Visit note: consumer camera brand, sells only through its own web shop

They want a foldable four-rotor camera drone for people who travel and film themselves. They also want to shoot from the hand on the ground, with none of the flying gear in the way. Plan on 30,000 a year and an ex-works cost of about €220, battery included.

What they need:

- Take-off mass under 900 g, the mass limit of EU class C1.
- Half an hour of hover on one charge.
- In the hand, no more than 185 x 110 x 110 mm. Packed for the bag, no single piece longer than 240 mm.
- A steady 4K picture from 15° above level to straight down, 45° to either side, with the horizon held at 30° of bank. Looking straight ahead, a picture 70° wide must show no blades.
- It must see obstacles ahead and hold its position over the ground.
- At least 15 mm of air under the body when it stands on gravel.
- The battery comes out without tools and stays under 100 Wh, for air travel.
- It takes a microSD card (15 x 11 x 1 mm) and a USB-C plug with a body of 12.35 x 6.5 mm. Both must be reachable with the drone assembled.
- Dry weather, 0 to 40 °C.

Returns are what hurts them. Parcels get dropped, so the packed product has to survive falls of 0.8 m in its carton. After that come crashes: customers send back the whole drone for one broken arm. They want the owner to change an arm or a propeller at home, with a small screwdriver at most, so that only the broken piece goes in the post.

Processes and suppliers are open. They have no parts to carry over.

---

**Half an hour under 900 grams**

Mass and hover time pull against each other, so I start there. I budget 862 g, which is 8.5 N, or 2.1 N a rotor. A 226 mm propeller sweeps 0.040 m², and the ideal hover power is 2.1^1.5 / √(2 × 1.2 × 0.040), about 10 W a rotor. With some 45 % left after blade and motor losses, the whole craft draws 87 W. A 180 mm propeller would pack better, but power rises as the diameter falls: about 109 W.

Three lithium polymer cells of 3.8 Ah give 11.4 V x 3.8 Ah = 43 Wh. At 87 W that lasts 29.9 minutes to the last drop. A fourth cell adds 66 g and takes me to 928 g, over the class limit. I stay with three, which keep to the motors' 11.4 V, but they leave no landing reserve inside the half hour, so they must grow to 5 Ah: 57 Wh less 15 % lasts 31 minutes at 900 g and 93 W. That one minute to spare rests on the guessed 45 %, which has to cover the electronics too, so hover power must be measured before the cell is chosen. The larger cells add some 62 g, which makes 924 g, and their stack grows from 28.5 to 28.5 x 5 / 3.8 = 37.5 mm. So more than 25 g must come out of the other parts, plus whatever the taller bay and shells add.

The rotor motors are bought 1,050 KV outrunners, driven direct, each on two 683 bearings. I estimate hover at 5,500 rpm and 0.03 N m, still to be measured. At 9,000 rpm lift grows by (9/5.5)² = 2.7, to 5.7 N a rotor, and torque to 0.08 N m. The motor gives 0.06 N m continuously and 0.1 N m at peak, so full throttle is for short bursts.

**Where the arms go**

The obvious layout folds four arms against the body. But a 49 mm battery between two 28 mm motor pods is already 105 mm wide without a wall, and the propellers stay in the grip. So the arms come off: one module a side, with a front and a rear arm. A broken arm then goes in the post with its module and not with the whole drone, and in the carton no long lever hangs on the body.

A rigid module measures 253 mm between its motor axes and 281 mm over its pods, too long for the bag. I hinge the front arm and leave the rear one in one piece with the root. Swung back 85°, the front pod lies 4 mm from the rear one, and the module is about 215 mm long with its blades laid back. Hinging both arms would double the joints for no target.

The front motors stand 385 mm apart, the rear ones 307 mm. The camera decides this: from the lens, the nearest blade circle begins 41° off the axis, outside the 35° half-width of the picture. With the rear spacing in front as well, it would begin at about 27°.

**Joints that must not rattle**

Each module ends in a plug 27.5 mm wide that drops into the body's flank from above. Screws would need a tool each time, so a sprung latch holds it. Plug and socket taper by 1.5° and wedge in the last millimetre. The latch's nose bears on an 8° slope, less than the friction angle of about 11° that I assume for acetal, so lift cannot drive it back. At full throttle a module lifts 11 N about 135 mm outside the socket's middle: 1.5 N m, which goes into guide ribs in the socket and on through ribs under the frame's floor. The module's electrical connector floats by 0.15 mm, so the wedged plug doesn't load it.

The front arm turns on a 3 mm steel binding post, which also ties the root's two cheeks together. The arm bears on the post above and on a collar below, about 13 mm apart. Full lift, 5.7 N at 169 mm, puts some 74 N on each. A clamp knob could hold the arm open, but an owner can forget to tighten it. A steel rider pressed into a notched cam needs no care: the spring gives 12 N/mm x 3.8 mm = 46 N, and on 55° flanks at a mean radius of 2.9 mm that makes 46 × 1.43 × 2.9 = 190 N mm before friction. The motor's reaction is 100 N mm at most. The notches lie 2.5° past both stops, so the arm is pressed on its stop at either end.

The legs fold under the arms. Down, they lean 7 to 8° outward against the end of their slot, so weight holds them there. A small sprung tooth holds them down or stowed.

**A quiet camera in a shaking nose**

The gimbal hangs under the nose, ahead of the belly. A pan arm leads to the roll motor, and a yoke leads to the tilt motor beside the camera. Each motor gives 0.003 N m continuously. If all 40 g hung 5 mm off an axis, that would take 0.002 N m, so ordinary balancing covers the weight; what the leads' twist takes has to be measured. Four silicone dampers of 0.4 N/mm carry it: √(1600 / 0.040) = 200 rad/s, or 32 Hz. The rotors turn at about 92 Hz in hover, so roughly a seventh of their shaking passes. The leads run through the hollow motor shafts, where they twist instead of bending.

**Body, heat and wiring**

One frame carries everything: battery bay and sockets above its floor, the two large boards below, the gimbal's shelf in front. The grey lower parts lie 1.5 mm inside the egg, which leaves room for a storage cover, still to be drawn. The rear shell hooks on and comes off by pinching its flanks, which gives access to battery and latches. The front shell is screwed, because only service needs to go there.

The 3 W processor sits on a gap pad (1 mm, 5 W/mK, 14 mm square: 1 K/W, so 3 K) against a finned heat sink. A 20 mm fan draws air in under the gimbal and blows it out at side louvres. A sealed body would keep dust out, but dry weather is all that's asked.

The pack connector has three 20 A blades a pole for a peak of 46 A. Each module has eight ways: six motor phases and a link that reports the module as fitted. The front motor's wires cross the hinge between two ports that face each other when folded, with their slack in the root. Two forward cameras 56 mm apart see obstacles; two more and a range sensor look down between the skids.

**What €220 decides**

At 30,000 a year I injection-mould all the large pieces: PC-ABS for the body, a flame-retardant grade round the cells, 30 % glass-filled nylon for arms, legs and propellers. Carbon tubes would be lighter, but four a drone means 120,000 tubes to cut and bond at both ends. Each arm is two moulded halves closed by screws, so a motor can still be changed. Moulding asks for draft, even walls and a seam along the arm's middle. The gimbal's arm, yoke and camera housing are die-cast aluminium, with only holes and one motor seat machined; milling them from solid would take far longer on every piece. Cam and rider are metal injection moulded and hardened.

**Building and servicing it**

The frame takes latches, boards and cooler first, then dampers, damper plate and bezel. The gimbal is built from the pan arm outward and hung in. With the navigation board and tail cap on, the leads are plugged from below, the belly's own three last, then belly and front shell close the body. In each module, rider and spring are shut into the front arm's knuckle before the arm goes on its root. Battery, modules, rear shell and propellers come last.

**Check against the brief**

- Mass: 862 g with the small cells, but missed with the 5 Ah ones, at 924 g, until the savings are found.
- Half an hour of hover: missed in practice. It is 29.9 minutes to empty and about 25 with 15 % kept for landing.
- Size in the hand: met, about 164 x 97 x 96 mm, or 105 mm high over the larger cells, within 185 x 110 x 110 mm and with all the flying gear off. Longest packed piece: met, about 215 mm of 240 mm.
- Camera: met one by one are 20° up for 15°, 55° each side for 45° and 35° of roll for 30°. Straight down is missed: the motors lean 3° forward, so the body hovers nose up and needs 93° of tilt, not 90°. Missed in combination too: at 30° of bank, a level view 45° towards the low side needs 22° up. The tilt must reach 22 + 15 = 37° up and, for the high side, 90 + 22 = 112° down, about 114° with the nose up. Tilted up that far and rolled to one side, the lens's rim meets the pan arm and its view the bezel's brow, so both must give it more room, and the whole swing has to be checked for clearance. Steadiness is to be tested.
- Blades out of the picture: met straight ahead, at 41° against 35°. Beyond about 6° of pan, a 70° picture takes in blade tips.
- Obstacles and position hold: sensors fitted, to be tested.
- Air under the body: 17.8 mm at the skids on flat ground, for 15 mm. Not shown on gravel: if the feet sink more than 2.8 mm in a trial, their soles must widen.
- Battery: met, 43 Wh, or 57 Wh with the larger cells, under 100 Wh, released by two squeeze tabs.
- Card and USB-C: within reach, behind a soft cover in the left flank, seen from the front. Both sockets stand on the main board's left edge, in line with their openings. The USB-C plug's body passes a window of 12.6 x 6.6 mm, or the wall would keep it from going fully home. That leaves 0.05 mm above and below, too little for the tolerances of belly and boards, so the window must grow by their sum each way, and the recess round it downward too. The card is met, 11 x 1 mm in a slot of 12.4 x 1.8 mm.
- 0 to 40 °C: to be tested, above all the processor on a hot day and the half hour at 0 °C, when cells give less charge.
- Carton drops: to be tested, once a carton and its padding are designed.
- Home repair: met for the tools. A module needs none, a propeller a screwdriver for two M2 screws. Each spare propeller comes with two new ones, already coated with thread locker, because bare ones can shake loose. Missed for the post: a module's sound arm travels with the broken one. The front arm must come off its root with a screwdriver, once the root's top half is unscrewed and lifted away with the hinge post. The post has a knurled neck pressed into that half, or it would turn with its screw, and the foil band ends at the seam, or it would tie the halves together. The front motor's three wires still hold the arm. They need a plug that carries the motor's 11 A peak, and its place in the root, clear of the wires' slack, has to be worked out, at the price of a few grams.
- Cost: not costed, which must be done before release. Moulded arms, die-cast gimbal parts and bought motors serve it.

Weak spots still open: with the arms off, bare connector blades stand within a finger's reach in the flank sockets, which need blanking plugs. I estimate that a leg's tooth gives way at about 4 N at the foot, so a fast sideways landing folds it; its tongue must be stiffer. Nothing is sealed against rain, which isn't asked for. How the plug shares its bending between ribs and latch also needs a test.

The model that follows still has the small cells, the short tilt, the low brow, the inseparable arms, the tight USB-C window, the open sockets and the soft leg tooth. All hold up its release, because each can change a mould or a die.

design.py (build123d, millimetres) builds the pieces and their assembly, and ends with product, the parts list, where each made piece names the folder of its shop programs. Its other words: bodies: what moves as one, the first standing still; joins: how the copies of a body hold; joints: a tree, each at 0 in the pose drawn; after: joints that move first; holds_by: the pair that keeps a setting, or hand, or load; stops: copies that meet at the end of a range; followers: pushed along until they touch; springs: their two ends; cables: drawn only; order: each copy with the way it comes from, and how far; show: about six seconds of the product at work; comes_out: pulls right out; limbs: a latch, tab or flap that bends as part of its piece; yearly: how many are made in a year; spec: the ratings, loads, sizes and flows of such a product; drives: what moves each axis; tools: tool points with their payload; balances: it walks, flies, swims or balances. Part 1 of 4:

FILE: design.py
"""Egg-shaped camera quadcopter with two drop-in arm modules and a three-axis gimbal."""

import math
from bisect import bisect
from collections import namedtuple
from functools import cache
from itertools import accumulate

from build123d import *
from build123d.topology import topo_explore_connected_faces


SIDES = (1, -1)  # right, left, as seen from the front; in an arm, upper and lower half
FAR = 120  # beyond the body
GAP = 0.1  # at seams
WALL, ARM_WALL = 1.5, 1.8
DRAFT = 1
SHUT_OFF = 3  # lean of the edges at which a mould's halves shut on each other
COVE, RIB_COVE = WALL / 2, 0.4  # inside corners between walls, and at the roots of ribs

# Thread-forming screws and their bosses
SCREW_D, PILOT_D, CLEAR_D, BOSS_D, HEAD_D, PILOT_L, NOSE_PILOT_L = 1.7, 1.35, 1.9, 4, 3.6, 7, 8
STACK_SCREW_D, STACK_PILOT_D, STACK_CLEAR_D, STACK_BOSS_D = 2, 1.6, 2.2, 4.6
M16_CLEAR_D, M2_CLEAR_D = 1.8, 2.3

# Egg
EGG_R, EGG_HALF, EGG_Z = 49.5, 84, 64
COVER_ROOM = 1.5  # frame, belly and bezel lie this far inside the egg, under the storage cover
SEAM_Z, SEAM_SLOPE = 72.8, 0.08  # the top shells' rim, which rises towards the nose
TAIL_Y, TAIL_RISE, TAIL_RAKE = 45, 0.3, 0.45  # the tail cap's corner and its two edges
SPLIT_Y, SPLIT_LEAN = -12.5, 0.7  # seam between front and rear shell
HOOK_Y, HOOK_W, HOOK_T, HOOK_PLAY, BARB = 33, 7, 1.1, 0.3, 1.2
HOOK_BEND, SHELL_LIFT = 8.5, 70
ARCHES_Y, ARCH_T, ARCH_DEEP = (-11.2, 25), 0.8, 5.5  # ribs that keep a grip on the flanks from unhooking the rear shell
TONGUE_Y, TONGUE_Z, TONGUE = 77.45, 76.5, (4, 1.2)  # locates the rear shell inside the tail cap
LIGHTS, LIGHT_Y, LIGHT_PITCH, LIGHT_L, LIGHT_W = 4, -5, 7.6, 6, 1.6
BUTTON_Y, BUTTON_D, BUTTON_LEAF, BUTTON_STEM_D, BUTTON_BEND, BUTTON_PLAY, SWITCH_H = 34, 13, 14, 3, 1, 0.35, 2.1
TAIL_LIGHT_Z, TAIL_LIGHT_W, TAIL_LIGHT_H = 62, 4, 14
LAMP_D, LAMP_Y, LAMP_L = 3, 76.6, 4.4
TAIL_SCREW_X, TAIL_SCREW_Y = 9, 66

# Middle frame
DECK_Z = 53
FLOOR_Z = DECK_Z + WALL
DECK_FRONT, CHEEK_FRONT = -21, -47
ROOM_X, ROOM_Y, ROOM_SHIFT = 44.7, 76.8, 2  # the oval inside the frame's wall
BAY_X, BAY_FRONT, BAY_REAR, BAY_TOP = 25.1, -16.5, 58.1, 69
BAY_CATCH_Y, BAY_CATCH_W, BAY_CATCH_X, BAY_CATCH_Z, BAY_PLAY = 32, 11, 27.8, 65.5, 0.2
BAY_GUIDES_X, BAY_GUIDES_Y, RIB_T = 15, (-12, 22, 48), 1.2
DECK_RIBS, DECK_RIB_Z = [(-7.3, 41), (6, 32), (22.3, 41)], 49.8  # y and half length
LOUVRES, LOUVRE_Z, LOUVRE_PITCH, LOUVRE_H, LOUVRE_FRONT, LOUVRE_REAR = 4, 57, 2.8, 1.4, 26.5, 42.5
BRIDGE_Z, BRIDGE_X, BRIDGE_NOSE = 68.6, 19.5, -73.5  # the shelf that carries the gimbal
BRIDGE_TOP = BRIDGE_Z + WALL
NOSE_SCREWS = [(0, -70), (33, -40), (-33, -40)]
BELLY_SCREWS = [(s * x, y) for s in SIDES for x, y in ((34, -14.2), (19, 50))]
STACK_SCREWS = [(s * 19, y) for s in SIDES for y in (-10, 33)]
NAV_SCREWS = [(s * x, y) for s in SIDES for x, y in ((16.5, -24), (17.5, -47))]
CABLE_WAY_Y, CABLE_WAY = -21.5, (22, 6)  # passes the gimbal's plugs

# Belly
BELLY_WALL, KEEL_Z, CHANNEL_Z = 1.8, 19.2, 20.7
SENSOR_Z = CHANNEL_Z + BELLY_WALL
SKID_X, SKID_T, SKID_Z, SKID_FRONT, SKID_REAR = 12.5, 1.6, 17.8, -23, 30
GROOVES, GROOVE_X, GROOVE_PITCH, GROOVE_W, GROOVE_DEEP, GROOVE_FRONT, GROOVE_REAR = 5, 17, 3.2, 1.4, 0.4, -18, 34
SIDE_LIGHT_Y, SIDE_LIGHT_Z, SIDE_LIGHT_W, SIDE_LIGHT_H = -21.2, 42.5, 6.5, 9
PORT_X, PORT_WALL, PORT_FRONT, PORT_REAR, PORT_LOW, PORT_HIGH = -36.4, 1.2, -10.5, 22, 35.5, 43.2  # the recess under the cover in the left flank
CARD_Y, CARD_Z, CARD_SLOT = 12.5, 38.2, (12.4, 1.8)  # takes a microSD card, 11 x 1, which ends 0.7 behind the recess's floor and springs 3.3 proud of it
USB_Y, USB_Z, USB_WINDOW = -2.5, 38.9, (12.6, 6.6)  # takes a USB-C plug's body, 12.35 x 6.5
CARD_SOCKET, USB_SOCKET = (15.2, 14, 1.9), (7.4, 8.94, 3.2)  # length, width and height; both stand on the main board's left edge
TETHER_Y, TETHER_Z, TETHER_D, TETHER_L, COVER_T = 17, 41.2, 1.4, 7, 1
NAIL_Y, NAIL_W, NAIL_H = 17, 6, 1.5
BULKHEAD_Y, BULKHEAD_T, FAN_PLAY = 44.5, 1.1, (1.4, 0.4)  # play beside and under the fan
GATE_PAD = (3, 1.4)  # a flat for the mould's gate, behind the right arm's root
DOWN_CAMERAS_Y, RANGER_Y = (-14, 16), 1

# Bezel
MOUTH_TOP_Y, MOUTH_LOW_Y, MOUTH_R = -35.5, -24.5, 22
BROW_H = 13
BROW = [(0, -79.2, 20), (20, -72, 8), (22.8, -56.5, 0.4), (33.4, -56.5, 0.6), (36.4, -46, 6), (41, -34), (41, -20)]
BOWL_Y, BOWL_R, BOWL_DEEP = -35, 39.5, 12
STEREO_X, STEREO_Y, STEREO_Z, EYE_D, EYE_BODY, EYE_L = 28, -56.5, 70, 6, 6.6, 4
EYE_RIM, EYE_RIM_H = 9.4, 1
COMB_SLOTS, COMB_PITCH, COMB_W, COMB_H, COMB_R = 25, 2.9, 1.4, 8, 43.2  # the slots run out at the rim
HATCH_X, HATCH_FRONT, HATCH_R = 26, -65, 28.5  # the opening in which the pan arm swings
PAD_H, PAD_SEAT = 3, 1.5

# Battery: three cells, 11.4 V, 3.8 Ah
CASE_WALL, CASE_X, CASE_FRONT, CASE_REAR = 1, 24.5, -15.9, 57.5
CASE_Z, CASE_SPLIT, CASE_TOP = 56.2, 87.3, 101
LID_X, LID_FRONT, LID_REAR = 14, -12, 43
CELLS, CELL_W, CELL_L, CELL_T, CELL_Y = 3, 46, 63, 9.5, 24.3  # under the lid they can swell by 2.6 at their edges and by 9 in the middle
GAUGE_Z, GAUGE_SCREWS = 95, [(9.5, -5), (-9.5, 36), (9.5, 36)]
BATTERY_WAYS = [*3 * ["pack -"], "data", "clock", *3 * ["pack +"]]  # the connector's blades, from -x to +x
BATTERY_PLUG_Y, BATTERY_PLUG, BATTERY_BLADES, BATTERY_PIN_D, BATTERY_EAR_X = -11.4, (26, 5.4), len(BATTERY_WAYS), 1.6, 15.4
SOCKET_H, SOCKET_RIM, SOCKET_RIM_T, BLADE_L = 6.5, 1.2, 1, 4  # of the blade connectors
SKIRT_T, SKIRT_H, BATTERY_LIFT = 1, 1.5, 20
FENCE_Y, FENCE, FENCE_H = -7.95, (35, 0.9), 8  # between the socket and the cells
TAB_X, TAB_T, TAB_W, TAB_BITE, TAB_BEND, TAB_RIBS_Z = 26.2, 1.4, 9.6, 1, 3.3, (73, 75.5, 78)  # the pack's two squeeze tabs
PROBE, PROBE_Y = (4, 10, 0.5), 10  # thermistor on the top cell

# Boards and cooling
DRIVE_Z, DRIVE_T, MAIN_Z, MAIN_T, NAV_Z, THIN_BOARD = 45, 1.6, 36, 1.2, 87, 1
MOUNT_D, MOUNT_NECK, MOUNT_T = 5, 3.4, 1.6  # the navigation board's grommets
DRIVE_BOARD = [(-30, -16, 1), (30, -16, 1), (30, -11, 1), (39.5, -11, 1), (39.5, 22, 1), (33, 38.5, 1),
               (-33, 38.5, 1), (-39.5, 22, 1), (-39.5, -11, 1), (-30, -11, 1)]
MAIN_FRONT, MAIN_LEFT, MAIN_RIGHT = -21, -34.8, 32.5
MAIN_BOARD = [(-30, MAIN_FRONT, 1), (30, MAIN_FRONT, 1), (30, -11, 1), (MAIN_RIGHT, -8, 1), (MAIN_RIGHT, 21, 1), (27, 36.5, 1), (-27, 36.5, 1),
              (MAIN_LEFT, 19.8, 1), (MAIN_LEFT, -9.6, 1), (-30, -11.5, 1)]
NAV_BOARD = [(-21, -51, 2), (21, -51, 2), (21, -20.5, 2), (-21, -20.5, 2)]
GAUGE_BOARD = [(-13, -10, 2), (13, -10, 2), (13, 41, 2), (-13, 41, 2)]
LINK_Y, LINK, LINK_WAYS = 32.8, (21, 5.6), ["VBAT", "VBAT", "GND", "GND", "TX", "RX", "PACK_SDA", "PACK_SCL"]  # the stacking connector between the boards
# The main board's sockets hang underneath round the heat sink and open outward: x, y, the way in degrees from -y. They are plugged before the belly goes on.
SOCKETS = {"navigation": (-17.5, -16.2, 0), "video": (-2.2, -16.2, 0), "gimbal motors": (15.1, -16.2, 0),
           "right camera": (27, -3.5, 90), "front floor camera": (27, 8, 90), "range sensor": (26.6, 18.5, 90), "fan": (25.6, 27.2, 90),
           "left camera": (-28, 1.5, 270), "rear floor camera": (-28, 13.5, 270), "tail lamp": (-25.6, 27.2, 270)}
NAV_PLUG, AERIAL_PLUGS = (0, -25.5), [(26.4, -17.5), (-26.4, -17.5)]
GAUGE_WIRES = {"cells +": (9.5, 16), "pack +": (9.5, 1), "cells -": (-8.5, 27), "pack -": (-8.5, -6), "tap 1": (10.5, 21), "tap 2": (10.5, 24),
               "data": (-1.5, -8.2), "clock": (1.5, -8.2), "probe": (10.5, 28), "probe return": (10.5, 31)}
CHIP_Y, CHIP_W, CHIP_T, HEAT_PAD_T, HEAT_PAD_GAP = 11, 15, 1.2, 1, 0.8
SINK_Z, SINK_T, SINK_X, SINK_FRONT, SINK_REAR = 31.4, 2.3, 22, -13, 41
FINS, FIN_PITCH, FIN_T, FIN_H = 8, 4, 1.8, 5.2
MIDDLE_FIN_H = 3.8  # over the sensors that look down
FAN_W, FAN_T, FAN_PITCH, FAN_Z, FAN_THREAD = 20, 6, 16, 42, 5.2
PATCH_W, PATCH_T, PATCH_Y = 25, 4, -36
AERIAL_X, AERIAL_Y, AERIAL = 23, -32, (4.5, 22, 0.2)

# Gimbal
GIMBAL_Y, GIMBAL_Z, LENS_X = -54, 48.5, 6.8
PAN_RANGE, ROLL_RANGE, TILT_RANGE = (-55, 55), (-35, 35), (-20, 90)
SERVO_D, SERVO_H, SERVO_PITCH, SERVO_BORE = 14, 7, 9, 3.6
YOKE_T, YOKE_H, PAN_NECK_W = 1.5, 16, 11
WAY_D, SLEEVE_D, SLEEVE_BORE, SLEEVE_SLIT, CAMERA_SLEEVE_L = 4.5, 4.46, 3.5, 0.2, 3  # the leads' holes on the three axes
KEYHOLE_Y, KEYHOLE, KEYHOLE_SLIT = -41.5, (15, 5), 2.4  # the gimbal's plugs pass the damper plate here, and its leads slide on to the axis
ROLL_STOP, STOP_RIB_T, YOKE_TOP = 38, 2, 7.8  # the yoke's upper edge meets a rib of the pan arm
TILT_OVERRUN, TILT_LUG_W, TILT_LUG_PLAY, TILT_LUG_BITE, TILT_NOTCH_L = 3, 2.2, 0.3, 0.9, 1.2  # a lug of the yoke meets the ends of a notch in the camera's rim
STRAP_PILOT_D, TILT_SEAT_D, TILT_SEAT_L = 1.2, SERVO_D + 0.06, 2.8
GIMBAL_SCREW_L, STRAP_SCREW_L = 3.5, 2.5
PAN_Z, ROLL_Y, TILT_X = 76, -29.7, -10.5  # the three stators' mounting faces
PAN_ARM_Z = 65.4
CAMERA_D, CAMERA_FRONT, CAMERA_BACK, RING_L, GLASS_D = 19, -66.5, -46, 2, 17
BACK_L, BACK_D = 2.4, 12.4  # the camera's back is bevelled, so that it passes under the pan arm
STRAP_Y, STRAP_T, STRAP_W, STRAP_X, CAP_D = -64, 0.4, 3.4, -13.9, 15.5
STRAP_SCREW_X, STRAP_SCREW_PITCH, STRAP_HOLE_D, STRAP_R = -4.2, 4.8, 1.5, 0.6
PLATE_T, DAMPER_NECK, DAMPER_D, DAMPER_BORE, DAMPER_WALL, DAMPER_SHOULDER = YOKE_T, 3.4, 7, 1.4, 0.65, 3.2
DAMPERS = [(s * x, y) for s in SIDES for x, y in ((12, -62.5), (11.5, -33))]

# Root of an arm module, on the right
ROOT_X, ROOT_OUT, ROOT_FRONT, ROOT_REAR, ROOT_Z, ROOT_HALF = 49, 68, -11.5, 21, 59, 12
FLANGE_X, FLANGE_T, FLANGE_H = 51, 1.5, 1
PLUG_X, PLUG_FRONT, PLUG_REAR, PLUG_TOP = 26.7, -9, 18.5, 70
PLUG_Y = (PLUG_FRONT + PLUG_REAR) / 2
PLUG_WALL, PLUG_TAPER, PLUG_TIGHT, SOCKET_WALL = 1.6, 1.5, 0.02, 2.7  # plug and socket have one taper, and wedge in the last millimetre
TUB_Z = PLUG_TOP - PLUG_WALL  # the plug is a tub on the lower half, with a lid on the upper one
PLUG_NOTCH, CONTACT_FLOAT = (3, 8), 0.15
GUIDE_X, GUIDE_W, GUIDE_DEEP = 43, 3.6, 2.2
GRIP_X, GRIP_W, GRIP_L, GRIP_H = 38, 3, 11, 1.2
CONTACTS_X, CONTACTS, MODULE_BLADES = 36, (5.6, 21), 8
LATCH_X, LATCH_W, LATCH_REAR, LATCH_TRAVEL, LATCH_BITE, LATCH_NOSE_W = 33, 6.6, 36.5, 2.3, 1.8, 4
LATCH_SPARE, LATCH_WEDGE, LATCH_NOSE_H, LATCH_TOP = 0.5, 8, 3.2, 73  # the nose wedges on the plug's sill before the latch meets its own stop
LATCH_SPRING_D, LATCH_SPRING_L, LATCH_SPRING_FREE, LATCH_WIRE, SPRING_SEAT = 3.6, 6.5, 9.5, 0.35, 1.5
LATCH_T, LATCH_TAB_T, LATCH_PIN_D, LATCH_PIN_H, WASHER = 2.8, 3.6, 3.4, 3, (5, 2.2, 0.3)
LATCH_FACE = PLUG_REAR + SOCKET_WALL + LATCH_SPARE
LATCH_PIN_Y = LATCH_FACE + LATCH_TAB_T + LATCH_TRAVEL + WASHER[0] / 2  # the washer ends its travel
LATCH_ENTRY = LATCH_BITE + SOCKET_WALL + 2 * GAP  # it is set down so far back, and slid into its gate

# Fold hinge of the front arm
PIVOT = (60, -2)
FOLD = 85
KNUCKLE_R, KNUCKLE_HALF, KNUCKLE_PLAY = 7, 8.55, {1: 0.02, -1: 0.2}  # the spring holds the knuckle up against the upper cheek
HINGE_PIN_D, HINGE_PIN_L, HINGE_CAP_D, HINGE_CAP_T = 3, 21.5, 9, 1
CAP_LAND_D = 6.8  # on which the cap lies
POST_HEAD_D, POST_HEAD_T, POST_SCREW_L = 5, 0.7, 5  # the pin is a binding post, which ties the two cheeks; its screw seats on its end and leaves the knuckle free
POST_NECK = (3.1, 1.2)  # knurled and pressed into the upper cheek, so that the post can't turn with its screw
COLLAR_D, COLLAR_H, SPIGOT_D, SPIGOT_L, JOURNAL_PLAY = 11.4, 1.5, 5.2, 5, 0.05  # the knuckle's lower and upper bearing
CAM_D, CAM_FLATS, CAM_Z, CAM_H, NOTCH_DEEP, NOTCH_W, NOTCH_FLANK = 8.8, 6, 48.8, 4.6, 1, 2.6, 55
RIDER_H, EAR_W, EAR_R = 2.4, 2.4, 5.5
CAM_LEAD, RIDER_LIFT = (90 - FOLD) / 2, 0.22  # the notches lie past both stops, so that the spring presses the arm on them
SPRING_D, SPRING_WIRE, SPRING_TOP, SPRING_FREE = 7.8, 1.1, 65.8, 13.6
RIDER_Z = CAM_Z + CAM_H + RIDER_LIFT
STOP_X = 55.5

# Arms, in two halves that meet at ROOT_Z. rows: x along the arm, y0 to y1 across, z0 to z1 high; lean: of the motor, inward and forward
Arm = namedtuple("Arm", "origin angle rows motor lean line floor step splay band screws")
FRONT = Arm(origin=PIVOT, angle=-35.7, motor=(192.5, -107, 64), lean=(-2, 3), line=-4.8, floor=53.6, step=112, splay=8, band=74, screws=(24, 62, 102, 143),
            rows=[(9, -10.5, 0.7, 50.9, 67.1), (17, -11, 1.3, 50.8, 67.6), (32, -11.1, 1.5, 50.4, 69), (72, -11, 1.4, 50.6, 68.6),
                  (114, -10.7, 1.1, 50.8, 67.8), (141, -10.9, 1.1, 50.8, 67.2), (153, -13.6, 1.6, 50.8, 67), (163, -18.5, 3.2, 50.8, 66.8)])
REAR = Arm(origin=(62.5, 18.3), angle=54, motor=(153.4, 143.3, 64), lean=(1, 3), line=0, floor=56, step=94, splay=7, band=59, screws=(18, 52, 85, 128),
           rows=[(-6, -6.2, 8.6, 47.8, 69.8), (3, -6.2, 8, 48.2, 69.8), (14, -6.3, 6.6, 49.4, 69.6), (30, -6.3, 6.3, 50.4, 69.4),
                 (57, -6.2, 6.2, 51.4, 69), (100, -5.9, 5.9, 52.8, 68.2), (127, -6, 6, 53, 67.8), (139, -7.5, 7.5, 53, 67.2),
                 (149, -11, 11, 53, 66.8)])
POD_D, POD_SINK, POD_DECK, POD_UNDER = 28, 3, 1.5, 5.8
LEAD_PORT_H, LEAD_PORT_L, NECK_PORT_X, ROOT_PORT_X = 4.4, 9.5, 12, 65.5  # the two ports lie face to face when the arm is folded
ARM_SEAT_Z, ARM_BOSS_D, ARM_CLEAR_D = ROOT_Z - 1.8, 5.8, 2.2  # screws from below
ARM_SPIGOT, SPIGOT_LEAD, SPIGOT_PLAY, SPIGOT_SLOT = 0.6, 0.2, 0.02, 0.6  # two bosses key into the lower half, one in a round seat and one in a slot
PLUG_SCREWS = [(GUIDE_X, PLUG_Y + s * 7.4) for s in SIDES]
LIP_T, LIP_H, LIP_PLAY = 0.9, 1.2, 0.25  # the lower half's tongue
SPINE = [(-2, -3.5), (26, -2.2), (26, 0.8), (-2, 6)]  # the root's top runs out on the rear arm
FLAT_END, FOOT_LINE = 24, (1.8, 0.6, 0.25)  # the neck's flat on the front arm; height, width and depth of the groove round each foot
SHELF_OUT, SHELF_T = 3.5, 3
BAND_W, BAND_SLANT, BAND_T = 5.5, 0.55, 0.15
LEG_W, LEG_R, LEG_WALL, LEG_OUT, LEG_PLAY = 10.6, 2.8, 1.1, 3, 0.1
SLOT_W, LEG_PIN_D, LEG_PIN_HOLE, LEG_PIN_L = 11, 2, 1.9, 16
CLICK_L, CLICK_W, CLICK_NOSE, CLICK_SLIT = 10.5, 8.6, 1.5, 1  # a sprung tongue in the slot's ceiling, whose tooth holds the leg down or stowed
CLICK_DEEP, CLICK_PRELOAD, CLICK_TIP, CLICK_FLANK, CLICK_BEND = 0.5, 0.1, 0.5, 55, 3.8  # as moulded, the tooth reaches so much deeper than its notch

# Rotor motor and propeller; z = 0 is the motor's mounting face
MOTOR_D, BASE_D, BASE_T, MOTOR_SCREWS, MOTOR_PCD, MOTOR_WIRE_R = 27.5, 24, 2.5, 3, 16, 8.5
STATOR_D, STACK_Z, STACK_H, TEETH, POLES = 22, 5, 6, 12, 14
TUBE_D, SHAFT_D, BEARING_D, BEARING_W, BEARINGS_Z = 9, 3, 7, 3, (0.8, 8.6)  # ball bearings 683
RING_Z, RING_TOP, BELL_T, SEAT_Z = 3.6, 12.8, 1.7, 16
HUB_T, HUB_GAP, HUB_TOP_T, HUB_R, HUB_POST_D, HUB_SCREW_Y = 1.3, 2.6, 1.1, 3.4, 4.9, 6.3  # the post clears the blades' eyes by 0.75, for what is left of their gates
STUB_H, HUB_EYE_D = 3.6, 3.4  # the shaft's end centres the hub
BLADE_PIN_X, BLADE_PIN_D, BLADE_BOSS_D, BLADE_EYE_R, BLADE_EYE_T = 6.5, 2, 3.6, 3.3, 2.4
BLADE_Z = SEAT_Z + HUB_T + HUB_GAP / 2
# x from the pin, trailing edge, leading edge, pitch angle, thickness
BLADE = [(1.5, -2.6, 2.6, 0, 2.2), (6, -3.2, 3.2, 2, 2.1), (14, -7.5, 6.5, 14, 1.9), (24, -12, 9, 20, 1.7), (40, -11, 8.4, 17, 1.5),
         (70, -8.6, 6.8, 12, 1.3), (99, -6, 5, 9, 1.1), (104, -5.8, 3.6, 8, 1), (106.5, -5.4, 0.5, 8, 1)]
BLADE_CONING = 1.5  # the blades rise towards their tips
BLADE_EDGE = 0.7  # as thin as the mould fills
BLADE_FOLD, STOWED_BLADE, STOWED_ASIDE = (-92, 92), 70, 35
# arm, side, the propeller's angle, its hand (1 anticlockwise from above)
ROTORS = [(FRONT, 1, 46, -1), (REAR, 1, 135, 1), (FRONT, -1, 126, 1), (REAR, -1, 33, -1)]


# ---------------------------------------------------------------- outlines and plain solids

ALONG_Y = Plane((0, 0, 0), (0, 0, 1), (0, 1, 0))  # its u is z, its v is x


def tan(degrees):
    return math.tan(math.radians(degrees))


def outline(corners, z=0):
    """A closed wire through corners (u, v) or (u, v, radius)."""
    spots, ends = [Vector(c[0], c[1], z) for c in corners], []
    for k, (corner, here) in enumerate(zip(corners, spots)):
        back, on = (spots[k - 1] - here).normalized(), (spots[(k + 1) % len(spots)] - here).normalized()
        radius, half = corner[2] if len(corner) > 2 else 0, math.radians(back.get_angle(on)) / 2
        crown = here + (back + on).normalized() * (radius / math.sin(half) - radius) if radius else None
        ends.append((here + back * (radius / math.tan(half)), crown, here + on * (radius / math.tan(half))))
    edges = []
    for k, (start, crown, end) in enumerate(ends):
        if (start - ends[k - 1][2]).length > 1e-6:
            edges.append(Edge.make_line(ends[k - 1][2], start))
        if crown is not None:
            edges.append(Edge.make_three_point_arc(start, crown, end))
    return Wire(edges)


def inset(corners, by):
    """The corners of the outline that lies so far inside."""
    spots = [Vector(c[0], c[1]) for c in corners]
    hand = math.copysign(1, sum(a.cross(b).Z for a, b in zip(spots, spots[1:] + spots[:1])))
    moved = []
    for k, (corner, here) in enumerate(zip(corners, spots)):
        a, b = (here - spots[k - 1]).normalized(), (spots[(k + 1) % len(spots)] - here).normalized()
        spot = here + Vector(-a.Y - b.Y, a.X + b.X) * (hand * by / (1 + a.dot(b)))
        radius = max(corner[2] - by * math.copysign(1, hand * a.cross(b).Z), 0.2) if len(corner) > 2 and corner[2] else 0
        moved.append((spot.X, spot.Y, radius))
    return moved


def oblong(u0, u1, v0, v1, radius=0):
    return [(u0, v0, radius), (u1, v0, radius), (u1, v1, radius), (u0, v1, radius)]


def centred(u, v, wide, long, radius=0):
    return oblong(u - wide / 2, u + wide / 2, v - long / 2, v + long / 2, radius)


def both_sides(half):
    """An outline that is symmetric about x = 0, from its right half."""
    return [*half, *((-c[0], *c[1:]) for c in half[::-1] if c[0])]


def prism(corners, start, end, draft=0, on=Plane.XY):
    """The outline drawn from start to end along the plane's normal; it narrows by the draft on its way."""
    if not draft:
        return Solid.extrude(Face(on * outline(corners, start)), on.z_dir * (end - start))
    return Solid.make_loft([on * outline(corners, start), on * outline(inset(corners, abs(end - start) * tan(draft)), end)], True)


def rounded(solid, radius, end=-1):
    """With the edges of its lowest (-1) or its highest (1) face rounded."""
    return solid.fillet(radius, solid.faces().sort_by(Axis.Z)[-(end > 0)].edges())


def inside_corners(part, where):
    """Those of its edges that lie where this test holds, and at which two faces meet in a hollow corner."""
    def hollow(edge):
        spot = edge @ 0.5
        a, b = [Face(face).normal_at(spot) for face in topo_explore_connected_faces(edge, part)]
        return a.get_angle(b) > 20 and part.solid().is_inside(spot + (a - b).normalized() * 0.03)
    return [edge for edge in part.edges() if all(where(edge @ t) for t in (0, 0.5, 1)) and hollow(edge)]


def level(z):
    return lambda spot: abs(spot.Z - z) < 0.001


def peg(u, v, d, start, end, draft=0, on=Plane.XY):
    """A round boss, pin or hole from start to end; it narrows by the draft on its way."""
    high, foot = abs(end - start), Plane(on.from_local_coords((u, v, start)), on.x_dir, on.z_dir * math.copysign(1, end - start))
    return Solid.make_cone(d / 2, d / 2 - high * tan(draft), high, foot) if draft else Solid.make_cylinder(d / 2, high, foot)


def pilot(x, y, z, way, d=PILOT_D, deep=PILOT_L):
    """The cored hole of a thread-forming screw, from z upward (1) or downward (-1)."""
    return peg(x, y, d + 0.05, z, z + way * deep, 0.55)


def across(profile, half=FAR):
    """A side view (y, z) drawn through the whole body."""
    return prism(profile, -half, half, on=Plane.YZ)


def turned(profile):
    """A half section (r, z) turned about z."""
    return Solid.revolve(Face(Plane.XZ * outline(profile)), 360, Axis.Z)


def flipped(shape, about=Plane.YZ):
    return shape.mirror(about)


def pair(shape):
    """A feature on the right and its twin on the left."""
    return [shape, flipped(shape)]


def handed(shape, side):
    """The piece of the left arm module is the mirror image of the right one."""
    with BuildPart() as piece:
        add(shape if side > 0 else flipped(shape, Plane.XZ))
    return piece.part


def half_oval(x, y0, y1, base, crown, full=2.6):
    """Half an arm's section at x, from its base line to its crown, with draft."""
    y, half, high = (y0 + y1) / 2, (y1 - y0) / 2, crown - base
    lean, turns = tan(1.5) * abs(high), [k * math.pi / 400 for k in range(401)]
    rise = [abs(math.sin(t)) ** (2 / full) if 0 < k < 400 else 0 for k, t in enumerate(turns)]
    fine = [Vector(x, y + (half - lean * r) * math.copysign(abs(math.cos(t)) ** (2 / full), math.cos(t)), base + high * r) for t, r in zip(turns, rise)]
    run = [0, *accumulate((b - a).length for a, b in zip(fine, fine[1:]))]
    spots = [(bisect(run, s := run[-1] * k / 12) - 1, s) for k in range(1, 12)]
    points = [fine[0], *(fine[i] + (fine[i + 1] - fine[i]) * ((s - run[i]) / (run[i + 1] - run[i])) for i, s in spots), fine[-1]]
    ways = [Vector(0, -lean, way * high).normalized() * (run[-1] / 12) for way in SIDES]
    return Wire([Edge.make_spline(points, ways, parameters=list(range(13)), scale=False), Edge.make_line(points[-1], points[0])])


def even(rows, count):
    """Rows at even steps of x, on curves that pass through the given ones and never overshoot them."""
    steps = [b[0] - a[0] for a, b in zip(rows, rows[1:])]
    rates = [[(v - u) / h for u, v in zip(a, b)] for a, b, h in zip(rows, rows[1:], steps)]
    slopes = [rates[0], *([2 * p * q / (p + q) if p * q > 0 else 0 for p, q in zip(a, b)] for a, b in zip(rates, rates[1:])), rates[-1]]
    out = []
    for i in range(count):
        x = rows[0][0] + i * sum(steps) / (count - 1)
        k = min(bisect([r[0] for r in rows], x) - 1, len(steps) - 1)
        t, h = (x - rows[k][0]) / steps[k], steps[k]
        out.append([(1 + 2 * t) * (1 - t) ** 2 * a + t * (1 - t) ** 2 * h * p + t * t * (3 - 2 * t) * b + t * t * (t - 1) * h * q
                    for a, b, p, q in zip(rows[k], rows[k + 1], slopes[k], slopes[k + 1])])
    return out


# ---------------------------------------------------------------- the egg and what divides it

def seam(y):
    return SEAM_Z - SEAM_SLOPE * y


def ceiling(y):
    return seam(y) - BROW_H


def crown(y, depth=0):
    """Height of the egg's back, or of a skin so deep inside it."""
    return EGG_Z + (EGG_R - depth) * math.sqrt(1 - (y / (EGG_HALF - depth)) ** 2)


@cache
def egg(depth=0, joint=-1):
    """The egg, or a skin so deep inside it; the joint of its face lies below (-1) or above (1)."""
    r, half = EGG_R - depth, EGG_HALF - depth
    ball = Solid.make_sphere(1, Plane((0, 0, 0), (0, 0, joint), (0, 1, 0)))
    return ball.transform_geometry(Matrix([[r, 0, 0, 0], [0, half, 0, 0], [0, 0, r, EGG_Z], [0, 0, 0, 1]]))


def over_seam(up=0):
    corner = seam(TAIL_Y) + up
    return across([(-FAR, seam(-FAR) + up), (TAIL_Y, corner), (FAR, corner + TAIL_RISE * (FAR - TAIL_Y)), (FAR, 2 * FAR), (-FAR, 2 * FAR)])


def ahead_of_split(back=0):
    return across([(-2 * FAR, 0), *((SPLIT_Y + back - SPLIT_LEAN * (z - seam(SPLIT_Y)), z) for z in (0, 1.5 * FAR)), (-2 * FAR, 1.5 * FAR)])


def behind_tail_edge(ahead=0):
    return across([(2 * FAR, -FAR), *((TAIL_Y - ahead + TAIL_RAKE * (seam(TAIL_Y) - z), z) for z in (-FAR, 1.5 * FAR)), (2 * FAR, 1.5 * FAR)])


def mouth(grown=0):
    """What is cut from the body under the nose."""
    lip = WALL + 2 * GAP
    return across(inset([(-FAR, seam(-FAR) - lip), (MOUTH_TOP_Y, seam(MOUTH_TOP_Y) - lip, MOUTH_R), (MOUTH_LOW_Y, KEEL_Z - 5), (MOUTH_LOW_Y + 5, -40), (-FAR, -40)], -grown))


def over_ceiling(up=0):
    return across([(-FAR, ceiling(-FAR) + up), (0, ceiling(0) + up), (0, FAR), (-FAR, FAR)])


def bowl(grown=0):
    """The hollow behind the gimbal."""
    side, r = Plane((0, BOWL_Y, EGG_Z), (0, 0, 1), (-1, 0, 0)), BOWL_R + grown
    arc = side * Edge.make_ellipse(r, BOWL_DEEP + grown, start_angle=0, end_angle=90)
    rest = Wire.make_polygon([arc @ 1, side.from_local_coords((0, -20)), side.from_local_coords((r + 0.7, -20)), arc @ 0], close=False)
    return Solid.revolve(Face(Wire([arc, *rest.edges()])), 360, Axis((0, 0, EGG_Z), (0, 1, 0))) - over_ceiling(grown)


def nose(depth=0, cove=0):
    """All that lies behind the bezel's face, or so deep behind it; cove: the radius between the brow and its floor."""
    plan = [(x, y, radius and max(radius, cove + GAP)) for x, y, radius in inset(both_sides(BROW), depth)]
    brow = prism(plan, DECK_Z, NAV_Z) & over_ceiling(depth)
    brow = rounded(brow, cove) if cove else brow
    hollow = bowl(depth) if depth else rounded(bowl(), COVE, 1)
    return (prism(oblong(-70, 70, -100, 30), 0, FAR + depth) - mouth(depth) + brow) - hollow


# ---------------------------------------------------------------- top shells

def light_spots():
    return [LIGHT_Y + k * LIGHT_PITCH for k in range(LIGHTS)]


def make_front_shell():
    with BuildPart() as shell:
        add(egg())
        add(egg(WALL), mode=Mode.SUBTRACT)
        add([over_seam() & ahead_of_split()], mode=Mode.INTERSECT)
        for x, y in NOSE_SCREWS:
            rib = Pos(x, y) * Rot(0, 0, math.degrees(math.atan2(y / EGG_HALF ** 2, x / EGG_R ** 2))) * prism(oblong(0, 15, -0.5, 0.5), seam(y) + 0.5, FAR, -0.6)
            add([part & egg(WALL / 2) for part in (peg(x, y, BOSS_D, BRIDGE_TOP, FAR, -0.6), rib)])
            add(pilot(x, y, BRIDGE_TOP, 1, deep=NOSE_PILOT_L), mode=Mode.SUBTRACT)
    return shell.part


def hook_plane():
    """On the frame's inner wall at the rear shell's right hook: u points outward, v up."""
    t = (HOOK_Y - ROOM_SHIFT) / ROOM_Y
    out = Vector(math.sqrt(1 - t * t) / ROOM_X, t / ROOM_Y).normalized()
    return Plane((ROOM_X * math.sqrt(1 - t * t), HOOK_Y, 0), out, (out.Y, -out.X, 0))


def barb_top():
    return LOUVRE_Z + LOUVRE_H - GAP


def make_rear_shell():
    top = barb_top()
    blade = [(-HOOK_PLAY - HOOK_T, top - 2), (-HOOK_PLAY, top - 2), (-HOOK_PLAY, top - 1.45), (BARB, top - 0.3), (BARB, top), (-HOOK_PLAY, top),
             (0.1, FAR - 20), (-HOOK_PLAY - HOOK_T - 0.4, FAR - 20)]
    shoulder = [(-0.6, top), (BARB + 0.1, top), (BARB + 0.5, FAR - 20), (-0.6, FAR - 20)]  # lies over the frame's rim
    blade, shoulder = [prism(section, -HOOK_W / 2, HOOK_W / 2, on=hook_plane()) for section in (blade, shoulder)]
    hook = (blade + (shoulder & over_seam())) & egg(WALL / 2)
    with BuildPart() as shell:
        add(egg())
        add(egg(WALL), mode=Mode.SUBTRACT)
        add([over_seam() - ahead_of_split(2 * GAP)], mode=Mode.INTERSECT)
        add(pair(hook))  # catch in the lowest louvres
        add([(prism(centred(0, y, FAR, ARCH_T), seam(y) + 1, FAR, -0.55) & egg(WALL / 2)) - egg(WALL + ARCH_DEEP) for y in ARCHES_Y])
        fillet(inside_corners(shell.part, lambda p: min(abs(p.Y - y) for y in ARCHES_Y) < ARCH_T), RIB_COVE)
        add(prism(centred(0, TONGUE_Y, *TONGUE), TONGUE_Z, FAR, -0.6) & egg(WALL / 2))
        add([prism(centred(0, y, LIGHT_W, LIGHT_L, 0.5), CASE_TOP, FAR) for y in light_spots()], mode=Mode.SUBTRACT)
        add(peg(0, BUTTON_Y, BUTTON_D + 2 * BUTTON_PLAY, CASE_TOP, FAR), mode=Mode.SUBTRACT)
    return shell.part


def make_light_guide():
    spots = light_spots()
    with BuildPart() as guide:
        add((prism(oblong(-3, 3, spots[0] - 5, spots[-1] + 5, 1), CASE_TOP, FAR) & egg(WALL + 0.03)) - egg(WALL + 1.2))
        for y in spots:
            add((prism(centred(0, y, LIGHT_W - 0.2, LIGHT_L - 0.2, 0.4), CASE_TOP, FAR) & egg(GAP)) - egg(WALL + 0.6))
            add(peg(0, y, 2.6, crown(y, WALL + 0.6), CASE_TOP + 0.4, 2))  # light pipe down to the battery's lamp
    return guide.part


def make_power_button():
    end = BUTTON_Y + BUTTON_D / 2 + BUTTON_LEAF
    leaf = prism(oblong(-2, 2, BUTTON_Y, end), CASE_SPLIT, FAR) - egg(WALL + 1.5)
    with BuildPart() as button:
        add((peg(0, BUTTON_Y, BUTTON_D, CASE_TOP, FAR) & egg()) - egg(WALL + 1.2))
        add(leaf & egg(WALL + 0.5))  # leaf spring
        add((prism(oblong(-4, 4, end - 4, end + 1, 1), CASE_SPLIT, FAR) & egg(WALL + 0.03)) - egg(WALL + 1.4))  # its foot, bonded under the shell
        add(peg(0, BUTTON_Y, BUTTON_STEM_D, crown(BUTTON_Y, WALL), GAUGE_Z + THIN_BOARD + SWITCH_H + GAP, 1.5))
    return button.part


def tail_window(grown=0):
    return prism(centred(TAIL_LIGHT_Z, 0, TAIL_LIGHT_H + 2 * grown, TAIL_LIGHT_W + 2 * grown, 1.8 + grown), 70, FAR, on=ALONG_Y)


def tail_pilots():
    return [peg(s * TAIL_SCREW_X, TAIL_SCREW_Y, PILOT_D, FAR + 30, DECK_Z - 5.3) for s in SIDES]


def make_tail_cap():
    with BuildPart() as cap:
        add(egg(0, 1))
        add(egg(WALL, 1), mode=Mode.SUBTRACT)
        add([behind_tail_edge() - over_seam(-GAP)], mode=Mode.INTERSECT)
        add(pair(prism(centred(DECK_Z - 3, TAIL_SCREW_X, 6, 3.8), TAIL_SCREW_Y - 2.5, FAR, -0.5, ALONG_Y) & egg(WALL / 2, 1)))
        add([*tail_pilots(), tail_window()], mode=Mode.SUBTRACT)
    return cap.part


def make_tail_light():
    with BuildPart() as lens:
        add((tail_window(-GAP) & egg(GAP)) - egg(WALL + 0.6))
        add((tail_window(1.5) & egg(WALL + 0.03)) - egg(WALL + 1.2))
        add(peg(TAIL_LIGHT_Z, 0, LAMP_D + 2.6, EGG_HALF - WALL - 0.6, LAMP_Y + 0.8, DRAFT, ALONG_Y))
        add(peg(TAIL_LIGHT_Z, 0, LAMP_D + 0.06, LAMP_Y, LAMP_Y + LAMP_L, on=ALONG_Y), mode=Mode.SUBTRACT)
    return lens.part


def make_tail_lamp():
    with BuildPart() as lamp:
        add(turned([(0, 0), (LAMP_D / 2 + 0.3, 0), (LAMP_D / 2 + 0.3, 0.8), (LAMP_D / 2, 0.8), (LAMP_D / 2, LAMP_L - GAP, 1.2), (0, LAMP_L - GAP)]))
    return lamp.part


# ---------------------------------------------------------------- middle frame

def frame_room(grown=0):
    return Solid.make_loft([Wire([Edge.make_ellipse(ROOM_Y + more, ROOM_X + more, Plane((0, ROOM_SHIFT, z), (0, 1, 0), (0, 0, 1)))])
                            for z, more in ((FLOOR_Z, grown - 0.15), (FLOOR_Z + 30, grown + 0.2))], True)


def louvres():
    """The air's way out behind the right socket; it comes up from the fan through the tail."""
    middle, long = (LOUVRE_FRONT + LOUVRE_REAR) / 2, LOUVRE_REAR - LOUVRE_FRONT
    return [prism(centred(middle, LOUVRE_Z + k * LOUVRE_PITCH + LOUVRE_H / 2, long, LOUVRE_H - 0.1, 0.5), 36.5, 50, -0.6, Plane.YZ) for k in range(LOUVRES)]


def bay_catches():
    """Under the two bars on which the battery's tabs catch."""
    return pair(prism(oblong(BAY_CATCH_X - GAP, BAY_CATCH_X + WALL + GAP, BAY_CATCH_Y - TAB_W / 2 - 0.3, BAY_CATCH_Y + TAB_W / 2 + 0.3), BAY_CATCH_Z, DECK_Z - 1, -SHUT_OFF))


def alcove(grown=0):
    return oblong(BAY_X - 1 + 1.2 * grown, BAY_CATCH_X - GAP + grown, BAY_CATCH_Y - BAY_CATCH_W / 2 - grown, BAY_CATCH_Y + BAY_CATCH_W / 2 + grown)


def latch_gates():
    """The latches' noses pass the sockets' rear walls here, and bear up against them."""
    return pair(prism(oblong(LATCH_X - LATCH_NOSE_W / 2 - 0.15, LATCH_X + LATCH_NOSE_W / 2 + 0.15, PLUG_REAR - 0.3, PLUG_REAR + SOCKET_WALL - 0.05), ROOT_Z + LATCH_NOSE_H + 0.03, DECK_Z - 1, -SHUT_OFF))


def bay_guides():
    """Upright ribs in the bay, between which the battery stands."""
    out = BAY_PLAY + RIB_T / 2
    spots = [*((CASE_X + out, y) for y in BAY_GUIDES_Y), (BAY_GUIDES_X, CASE_FRONT - out), (BAY_GUIDES_X, CASE_REAR + out)]
    return [prism(centred(s * x, y, RIB_T, RIB_T), DECK_Z + 1, BAY_TOP - 1, 0.6) for s in SIDES for x, y in spots]


def deck_ribs():
    """They carry the arms' bending from socket to socket; the battery rests on them."""
    return [prism(centred(0, y, 2 * half, RIB_T), DECK_Z + WALL / 2, end, 0.6) for y, long in DECK_RIBS for half, end in ((long, DECK_RIB_Z), (BAY_X + 0.5, CASE_Z))]


def plug_plan(inner, outer, notch=False):
    """At the plug's top; a groove in its front and its rear face takes the socket's guide ribs."""
    a, b, (deep, wide) = GUIDE_X - GUIDE_W / 2, GUIDE_X + GUIDE_W / 2, PLUG_NOTCH
    front = [(inner, PLUG_FRONT), (a, PLUG_FRONT), (a, PLUG_FRONT + GUIDE_DEEP), (b, PLUG_FRONT + GUIDE_DEEP), (b, PLUG_FRONT), (outer, PLUG_FRONT)]
    front = [(inner + deep, PLUG_Y - wide / 2), (inner, PLUG_Y - wide / 2)] * notch + front
    return front + [(x, 2 * PLUG_Y - y) for x, y in front[::-1]]


def socket_room():
    """The right module's plug drops in here from above, and wedges between its walls and on its two guide ribs."""
    return prism(inset(plug_plan(PLUG_X - 0.2, 60), (TUB_Z - FLOOR_Z) * tan(PLUG_TAPER) + PLUG_TIGHT), FLOOR_Z, NAV_Z, -PLUG_TAPER)


def bridge_plan():
    x, y = NOSE_SCREWS[1]
    return both_sides([(4, BRIDGE_NOSE, 2), (BRIDGE_X, -66, 3), (BRIDGE_X + 1, y - 5, 3), (x + 2.6, y - 2.6, 2), (x + 2.6, y + 2.6, 2),
                       (BAY_X + WALL, y + 10, 3), (BAY_X + WALL, BAY_FRONT - 0.3)])


def bridge_wall():
    """The bay's front wall, which runs into the shelf with a round corner; its ends lean."""
    foot, back, low, top = BAY_FRONT - WALL - 0.2, BAY_FRONT - 0.5, DECK_Z, BRIDGE_Z + 0.5
    head = foot - (BRIDGE_Z - low) * tan(0.6)
    side_view = across([(foot, low), (head, BRIDGE_Z, COVE), (head - 1, BRIDGE_Z), (head - 1, top), (back, top), (back + 0.2, low)])
    return side_view & prism(centred(0, BAY_FRONT, 2 * (BAY_X + WALL + 0.2), 10), BAY_TOP, DECK_Z, -SHUT_OFF)

def make_frame():
    outer = egg(COVER_ROOM)
    bay = oblong(-BAY_X, BAY_X, BAY_FRONT, BAY_REAR, 1.5)
    seat_y = LATCH_REAR + LATCH_SPRING_L
    cheek_y = seat_y - SPRING_SEAT
    with BuildPart() as frame:
        add(outer & prism(oblong(-60, 60, CHEEK_FRONT, FAR), DECK_Z, FAR))
        add([over_seam(-GAP), behind_tail_edge(GAP), mouth(WALL + GAP), frame_room()], mode=Mode.SUBTRACT)
        add([prism(both_sides([(39, DECK_FRONT), (43, DECK_FRONT - 1), (41, -36), (41, -60)]), DECK_Z - 1, FLOOR_Z + 1), bowl(WALL + GAP)], mode=Mode.SUBTRACT)
        add(prism(inset([corner[:2] for corner in bay[:2]] + bay[2:], -WALL - 0.15), DECK_Z, BAY_TOP, 0.5))
        add(pair(prism(oblong(BAY_X, 55, PLUG_FRONT - SOCKET_WALL, PLUG_REAR + SOCKET_WALL), DECK_Z + 0.5, BAY_TOP, 0.5) & egg(COVER_ROOM + 0.5)))
        add(pair(prism(alcove(WALL + 0.2), DECK_Z + 0.5, BAY_TOP, 0.5)))
        add([prism(bay, FLOOR_Z, NAV_Z, -0.5), *pair(prism(alcove(), FLOOR_Z, NAV_Z, -0.5)), *pair(socket_room())], mode=Mode.SUBTRACT)
        fillet(inside_corners(frame.part, level(FLOOR_Z)), COVE)
        add(pair(prism([(BAY_X + 1, BAY_FRONT), (BAY_X + 7, PLUG_FRONT - 1.5), (BAY_X + 5, PLUG_FRONT - 1.5), (BAY_X + 1, BAY_FRONT + 2)], DECK_Z + 0.5, BAY_TOP, 0.5)))  # braces
        add([*bay_guides(), *deck_ribs()])
        fillet(inside_corners(frame.part, lambda p: level(DECK_Z)(p) and min(abs(p.Y - y) for y, _ in DECK_RIBS) < RIB_T), RIB_COVE)
        add([*bay_catches(), *latch_gates(), *pair(Compound(louvres()))], mode=Mode.SUBTRACT)
        add(pair(prism(oblong(PLUG_X, 60, PLUG_FRONT - 0.2, PLUG_REAR + 0.2), BAY_TOP, NAV_Z, -0.5)), mode=Mode.SUBTRACT)
        # pin and spring seat of each latch
        add(pair(prism([(BAY_X + 1, cheek_y), (LATCH_X - 2, cheek_y), (LATCH_X - 2, seat_y), (LATCH_X + 2, seat_y), (LATCH_X + 2, cheek_y),
                        (LATCH_X + 3.3, cheek_y), (LATCH_X + 3.3, seat_y + 1.4), (BAY_X + 1, seat_y + 1.4)], DECK_Z + 0.5, FLOOR_Z + 5, 0.5)))
        add(pair(peg(LATCH_X, LATCH_PIN_Y, LATCH_PIN_D, DECK_Z + 0.5, FLOOR_Z + LATCH_PIN_H)) + pair(peg(LATCH_X, LATCH_PIN_Y, BOSS_D, DECK_Z + 0.5, DECK_Z - 3)))
        add(pair(peg(LATCH_X, LATCH_PIN_Y, PILOT_D, FLOOR_Z + 3, DECK_Z - 4)), mode=Mode.SUBTRACT)
        # shelf over the gimbal, with two stiffening ribs and the posts of the navigation board
        add(prism(bridge_plan(), BRIDGE_Z, BRIDGE_TOP))
        add(prism(oblong(-BAY_X - 2.6, BAY_X + 2.6, DECK_FRONT - 1, BAY_FRONT - WALL - GAP), DECK_Z - 1, FLOOR_Z + 1), mode=Mode.SUBTRACT)
        add(bridge_wall())
        add(pair(prism(oblong(BRIDGE_X - 1.3, BRIDGE_X - 0.1, -62, BAY_FRONT - 0.5), BRIDGE_Z + 0.5, BRIDGE_TOP + 3)))
        add([peg(x, y, BOSS_D, BRIDGE_Z + 0.5, ceiling(y) + PAD_H) for x, y in NOSE_SCREWS])
        add([peg(x, y, BOSS_D + 0.3, BRIDGE_Z + 0.5, NAV_Z - MOUNT_T, 0.6) for x, y in NAV_SCREWS])
        add([pilot(x, y, NAV_Z - MOUNT_T, -1) for x, y in NAV_SCREWS], mode=Mode.SUBTRACT)
        add([peg(x, y, CLEAR_D, DECK_Z + 5, NAV_Z) for x, y in NOSE_SCREWS], mode=Mode.SUBTRACT)
        add([peg(0, GIMBAL_Y, SERVO_D + 4, BRIDGE_Z, BRIDGE_TOP), *(peg(x, y, DAMPER_D, BRIDGE_Z, BRIDGE_TOP) for x, y in DAMPERS)], mode=Mode.SUBTRACT)
        add(prism(centred(0, CABLE_WAY_Y, *CABLE_WAY, 1), BRIDGE_Z - COVE, BRIDGE_TOP), mode=Mode.SUBTRACT)
        # bosses for the boards
        add([peg(x, y, STACK_BOSS_D, DECK_Z + 0.5, end, DRAFT) for x, y in STACK_SCREWS for end in (DRIVE_Z + DRIVE_T, CASE_Z)])
        add([pilot(x, y, DRIVE_Z + DRIVE_T, 1, STACK_PILOT_D, CASE_Z - DRIVE_Z - DRIVE_T - 1.1) for x, y in STACK_SCREWS], mode=Mode.SUBTRACT)
        add(prism(oblong(-TAIL_SCREW_X - 3.5, TAIL_SCREW_X + 3.5, BAY_REAR + 0.5, TAIL_SCREW_Y + 3, 1), DECK_Z, FLOOR_Z))
        add([peg(x, y, CLEAR_D, DECK_Z - 1, FLOOR_Z + 1) for x, y in BELLY_SCREWS + [(s * TAIL_SCREW_X, TAIL_SCREW_Y) for s in SIDES]], mode=Mode.SUBTRACT)
        # windows for the three connectors
        windows = [centred(0, BATTERY_PLUG_Y, BATTERY_PLUG[0] + 0.6, BATTERY_PLUG[1] + 0.6, 0.5)]
        windows += [centred(s * CONTACTS_X, PLUG_Y, CONTACTS[0] + 0.6, CONTACTS[1] + 0.6, 0.5) for s in SIDES]
        add([prism(window, DECK_Z - 1, FLOOR_Z + 0.5) for window in windows], mode=Mode.SUBTRACT)
    return frame.part


def sill(y):
    """Height of the slope on which the latch's nose holds the plug down."""
    return ROOT_Z + (PLUG_REAR - y) * tan(LATCH_WEDGE)


def latch_slot():
    half = LATCH_PIN_D / 2 + 0.15
    return prism(oblong(-half, half, LATCH_PIN_Y - half - LATCH_ENTRY, LATCH_PIN_Y + half + LATCH_SPARE, half - 0.05), FLOOR_Z - 1, FLOOR_Z + LATCH_PIN_H + 0.2)


def make_latch():
    """Wedges a module's plug down; the thumb draws it back by its tab. It is held down by its nose, in the socket's wall, and by a washer on the frame's pin."""
    face, low, axis = LATCH_FACE, FLOOR_Z + 0.05, FLOOR_Z + LATCH_SPRING_D / 2 + GAP
    half, tip, top = LATCH_W / 2, PLUG_REAR - LATCH_BITE, ROOT_Z + LATCH_NOSE_H
    with BuildPart() as latch:
        add(rounded(prism(oblong(-half, half, face, LATCH_REAR), low, low + LATCH_T), FLOOR_Z + COVE - low))  # clears the frame's round corners
        add(prism(oblong(-half + GAP, half - GAP, face, face + LATCH_TAB_T), low + 1, LATCH_TOP, 0.6))
        add(across([(face + 1.3, LATCH_TOP + 0.1), (face + 1.8, LATCH_TOP - 0.6), (face + 2.3, LATCH_TOP + 0.1)], half), mode=Mode.SUBTRACT)  # grip for the thumb
        add(across([(face + 1, ROOT_Z), (PLUG_REAR, ROOT_Z), (tip, sill(tip)), (tip, ROOT_Z + 0.8), (PLUG_REAR + 0.1, top), (face + 1, top)], LATCH_NOSE_W / 2))
        add(prism(oblong(-1.8, 1.8, LATCH_REAR - 1.2, LATCH_REAR), low + 1, low + 3.9))
        add(peg(axis, 0, 2.4, LATCH_REAR - 0.5, LATCH_REAR + SPRING_SEAT, on=ALONG_Y))
        add(latch_slot(), mode=Mode.SUBTRACT)
    return latch.part


# ---------------------------------------------------------------- belly and bezel

def channel(grown=0):
    """Between the two skids."""
    return prism(centred(0, 0, 2 * (SKID_X + grown) - SKID_T, 3 * FAR), CHANNEL_Z + grown, 0, -1)


def hull(depth=0):
    return (egg(COVER_ROOM + depth, 1) & prism(oblong(-60, 60, -FAR, FAR), KEEL_Z + depth, DECK_Z + 1 + depth)) - channel(depth)


def side_window(grown=0):
    return prism(centred(SIDE_LIGHT_Y, SIDE_LIGHT_Z, SIDE_LIGHT_W + 2 * grown, SIDE_LIGHT_H + 2 * grown, 1.2), 30, 50, on=Plane.YZ)


def port_recess(grown=0, floor=PORT_X):
    return prism(oblong(PORT_FRONT - grown, PORT_REAR + grown, PORT_LOW - grown, PORT_HIGH + grown, 2.2 + grown), floor, -50, -0.6, Plane.YZ)


def ports():
    """The recess, the notch for a nail under it and the holes in its floor; the card's slot is flared, so that a nail can push the card in."""
    inner = PORT_X + PORT_WALL + 0.4
    holes = [prism(centred(CARD_Y, CARD_Z, *CARD_SLOT, 0.4), inner, PORT_X - 0.2, -12, Plane.YZ), prism(centred(USB_Y, USB_Z, *USB_WINDOW, 2), inner, PORT_X - 0.2, on=Plane.YZ),
             peg(TETHER_Y, TETHER_Z, TETHER_D + GAP, inner, PORT_X - 0.2, on=Plane.YZ), prism(centred(NAIL_Y, PORT_LOW - 0.4, NAIL_W, NAIL_H, 0.6), PORT_X + 0.5, -50, -0.6, Plane.YZ)]
    return port_recess().fuse(*holes)


def make_port_cover():
    """A soft cap that presses into the recess; pulled out, it hangs by its stem and swings aside."""
    end = PORT_X + PORT_WALL + TETHER_L
    stem = turned([(0, 0), (TETHER_D / 2 - 0.2, 0), (TETHER_D / 2 + 0.35, 1.4), (TETHER_D / 2 + 0.35, 1.6), (TETHER_D / 2, 1.6), (TETHER_D / 2, 20), (0, 20)])
    with BuildPart() as cover:
        add(port_recess(0.02) & egg(COVER_ROOM, 1))
        add(port_recess(-COVER_T, PORT_X + 1) & egg(COVER_ROOM + COVER_T, 1), mode=Mode.SUBTRACT)
        web = prism(oblong(TETHER_Y - TETHER_D, TETHER_Y + TETHER_D, TETHER_Z - TETHER_D / 2 - GAP, PORT_HIGH - COVER_T / 2), PORT_X, -50, -0.6, Plane.YZ)
        add([part & egg(COVER_ROOM + COVER_T / 2, 1) for part in (Pos(end + 1.6, TETHER_Y, TETHER_Z) * Rot(0, -90, 0) * stem, web)])
    return cover.part


def bulkhead():
    """Closes the belly round the fan, so that it draws its air from the comb and over the heat sink."""
    wall = prism(centred(0, BULKHEAD_Y, FAR, BULKHEAD_T), DECK_Z - 2 * GAP, KEEL_Z, -0.55) & egg(COVER_ROOM + BELLY_WALL / 2, 1)
    return wall - prism(centred(0, BULKHEAD_Y, FAN_W + 2 * FAN_PLAY[0], 6), FAN_Z - FAN_W / 2 - FAN_PLAY[1], FAR, -0.6)


def make_belly():
    strips = [prism(oblong(s * (GROOVE_X + k * GROOVE_PITCH), s * (GROOVE_X + k * GROOVE_PITCH + GROOVE_W), GROOVE_FRONT, GROOVE_REAR), 0, DECK_Z)
              for s in SIDES for k in range(GROOVES)]
    rim_x = math.sqrt((EGG_R - COVER_ROOM) ** 2 - (EGG_Z - DECK_Z) ** 2)
    with BuildPart() as belly:
        add(hull())
        add([strip - egg(COVER_ROOM + GROOVE_DEEP, 1) for strip in strips], mode=Mode.SUBTRACT)
        add(pair(prism([(SKID_FRONT, KEEL_Z + 7), (SKID_FRONT, SKID_Z + 2.5), (SKID_FRONT + 5, SKID_Z, 5), (SKID_REAR - 10, SKID_Z, 20),
                        (SKID_REAR, KEEL_Z + 4), (SKID_REAR, KEEL_Z + 7)],
                       SKID_X - SKID_T / 2 - 0.2, SKID_X + SKID_T / 2, on=Plane.YZ) - channel()))
        add([hull(BELLY_WALL), mouth(WALL + GAP), behind_tail_edge(GAP), prism(oblong(-60, 60, -FAR, FAR), DECK_Z - GAP, FAR)], mode=Mode.SUBTRACT)
        add([peg(x, y, BOSS_D - 0.2, DECK_Z, KEEL_Z, -0.6) & egg(COVER_ROOM + BELLY_WALL / 2, 1) for x, y in BELLY_SCREWS])
        add([pilot(x, y, DECK_Z, -1) for x, y in BELLY_SCREWS], mode=Mode.SUBTRACT)
        for y in (*DOWN_CAMERAS_Y, RANGER_Y):  # a seat for each sensor that looks down
            add(prism(centred(0, y, EYE_BODY + 2.9, EYE_BODY + 2.9, 1), SENSOR_Z - 0.5, SENSOR_Z + 2))
            add([prism(centred(0, y, EYE_BODY + GAP, EYE_BODY + GAP), SENSOR_Z, SENSOR_Z + 3), peg(0, y, EYE_D + GAP, 0, SENSOR_Z + 1)], mode=Mode.SUBTRACT)
        add(prism(centred(0, DECK_Z - GAP - GATE_PAD[1] / 2, *GATE_PAD), rim_x - 1, rim_x, on=Plane.YZ))
        add(bulkhead())
        fillet([edge for edge in inside_corners(belly.part, lambda p: abs(p.Y - BULKHEAD_Y) < BULKHEAD_T) if edge.length > 2 * FAN_W], BULKHEAD_T / 2)
        add(prism(oblong(-60, PORT_X + PORT_WALL + GAP, PORT_FRONT - PORT_WALL - 0.2, PORT_REAR + PORT_WALL + 0.2), PORT_LOW - 5, PORT_HIGH + PORT_WALL, 0.5) & egg(COVER_ROOM + BELLY_WALL / 2, 1))
        add([*pair(side_window()), ports()], mode=Mode.SUBTRACT)
    return belly.part
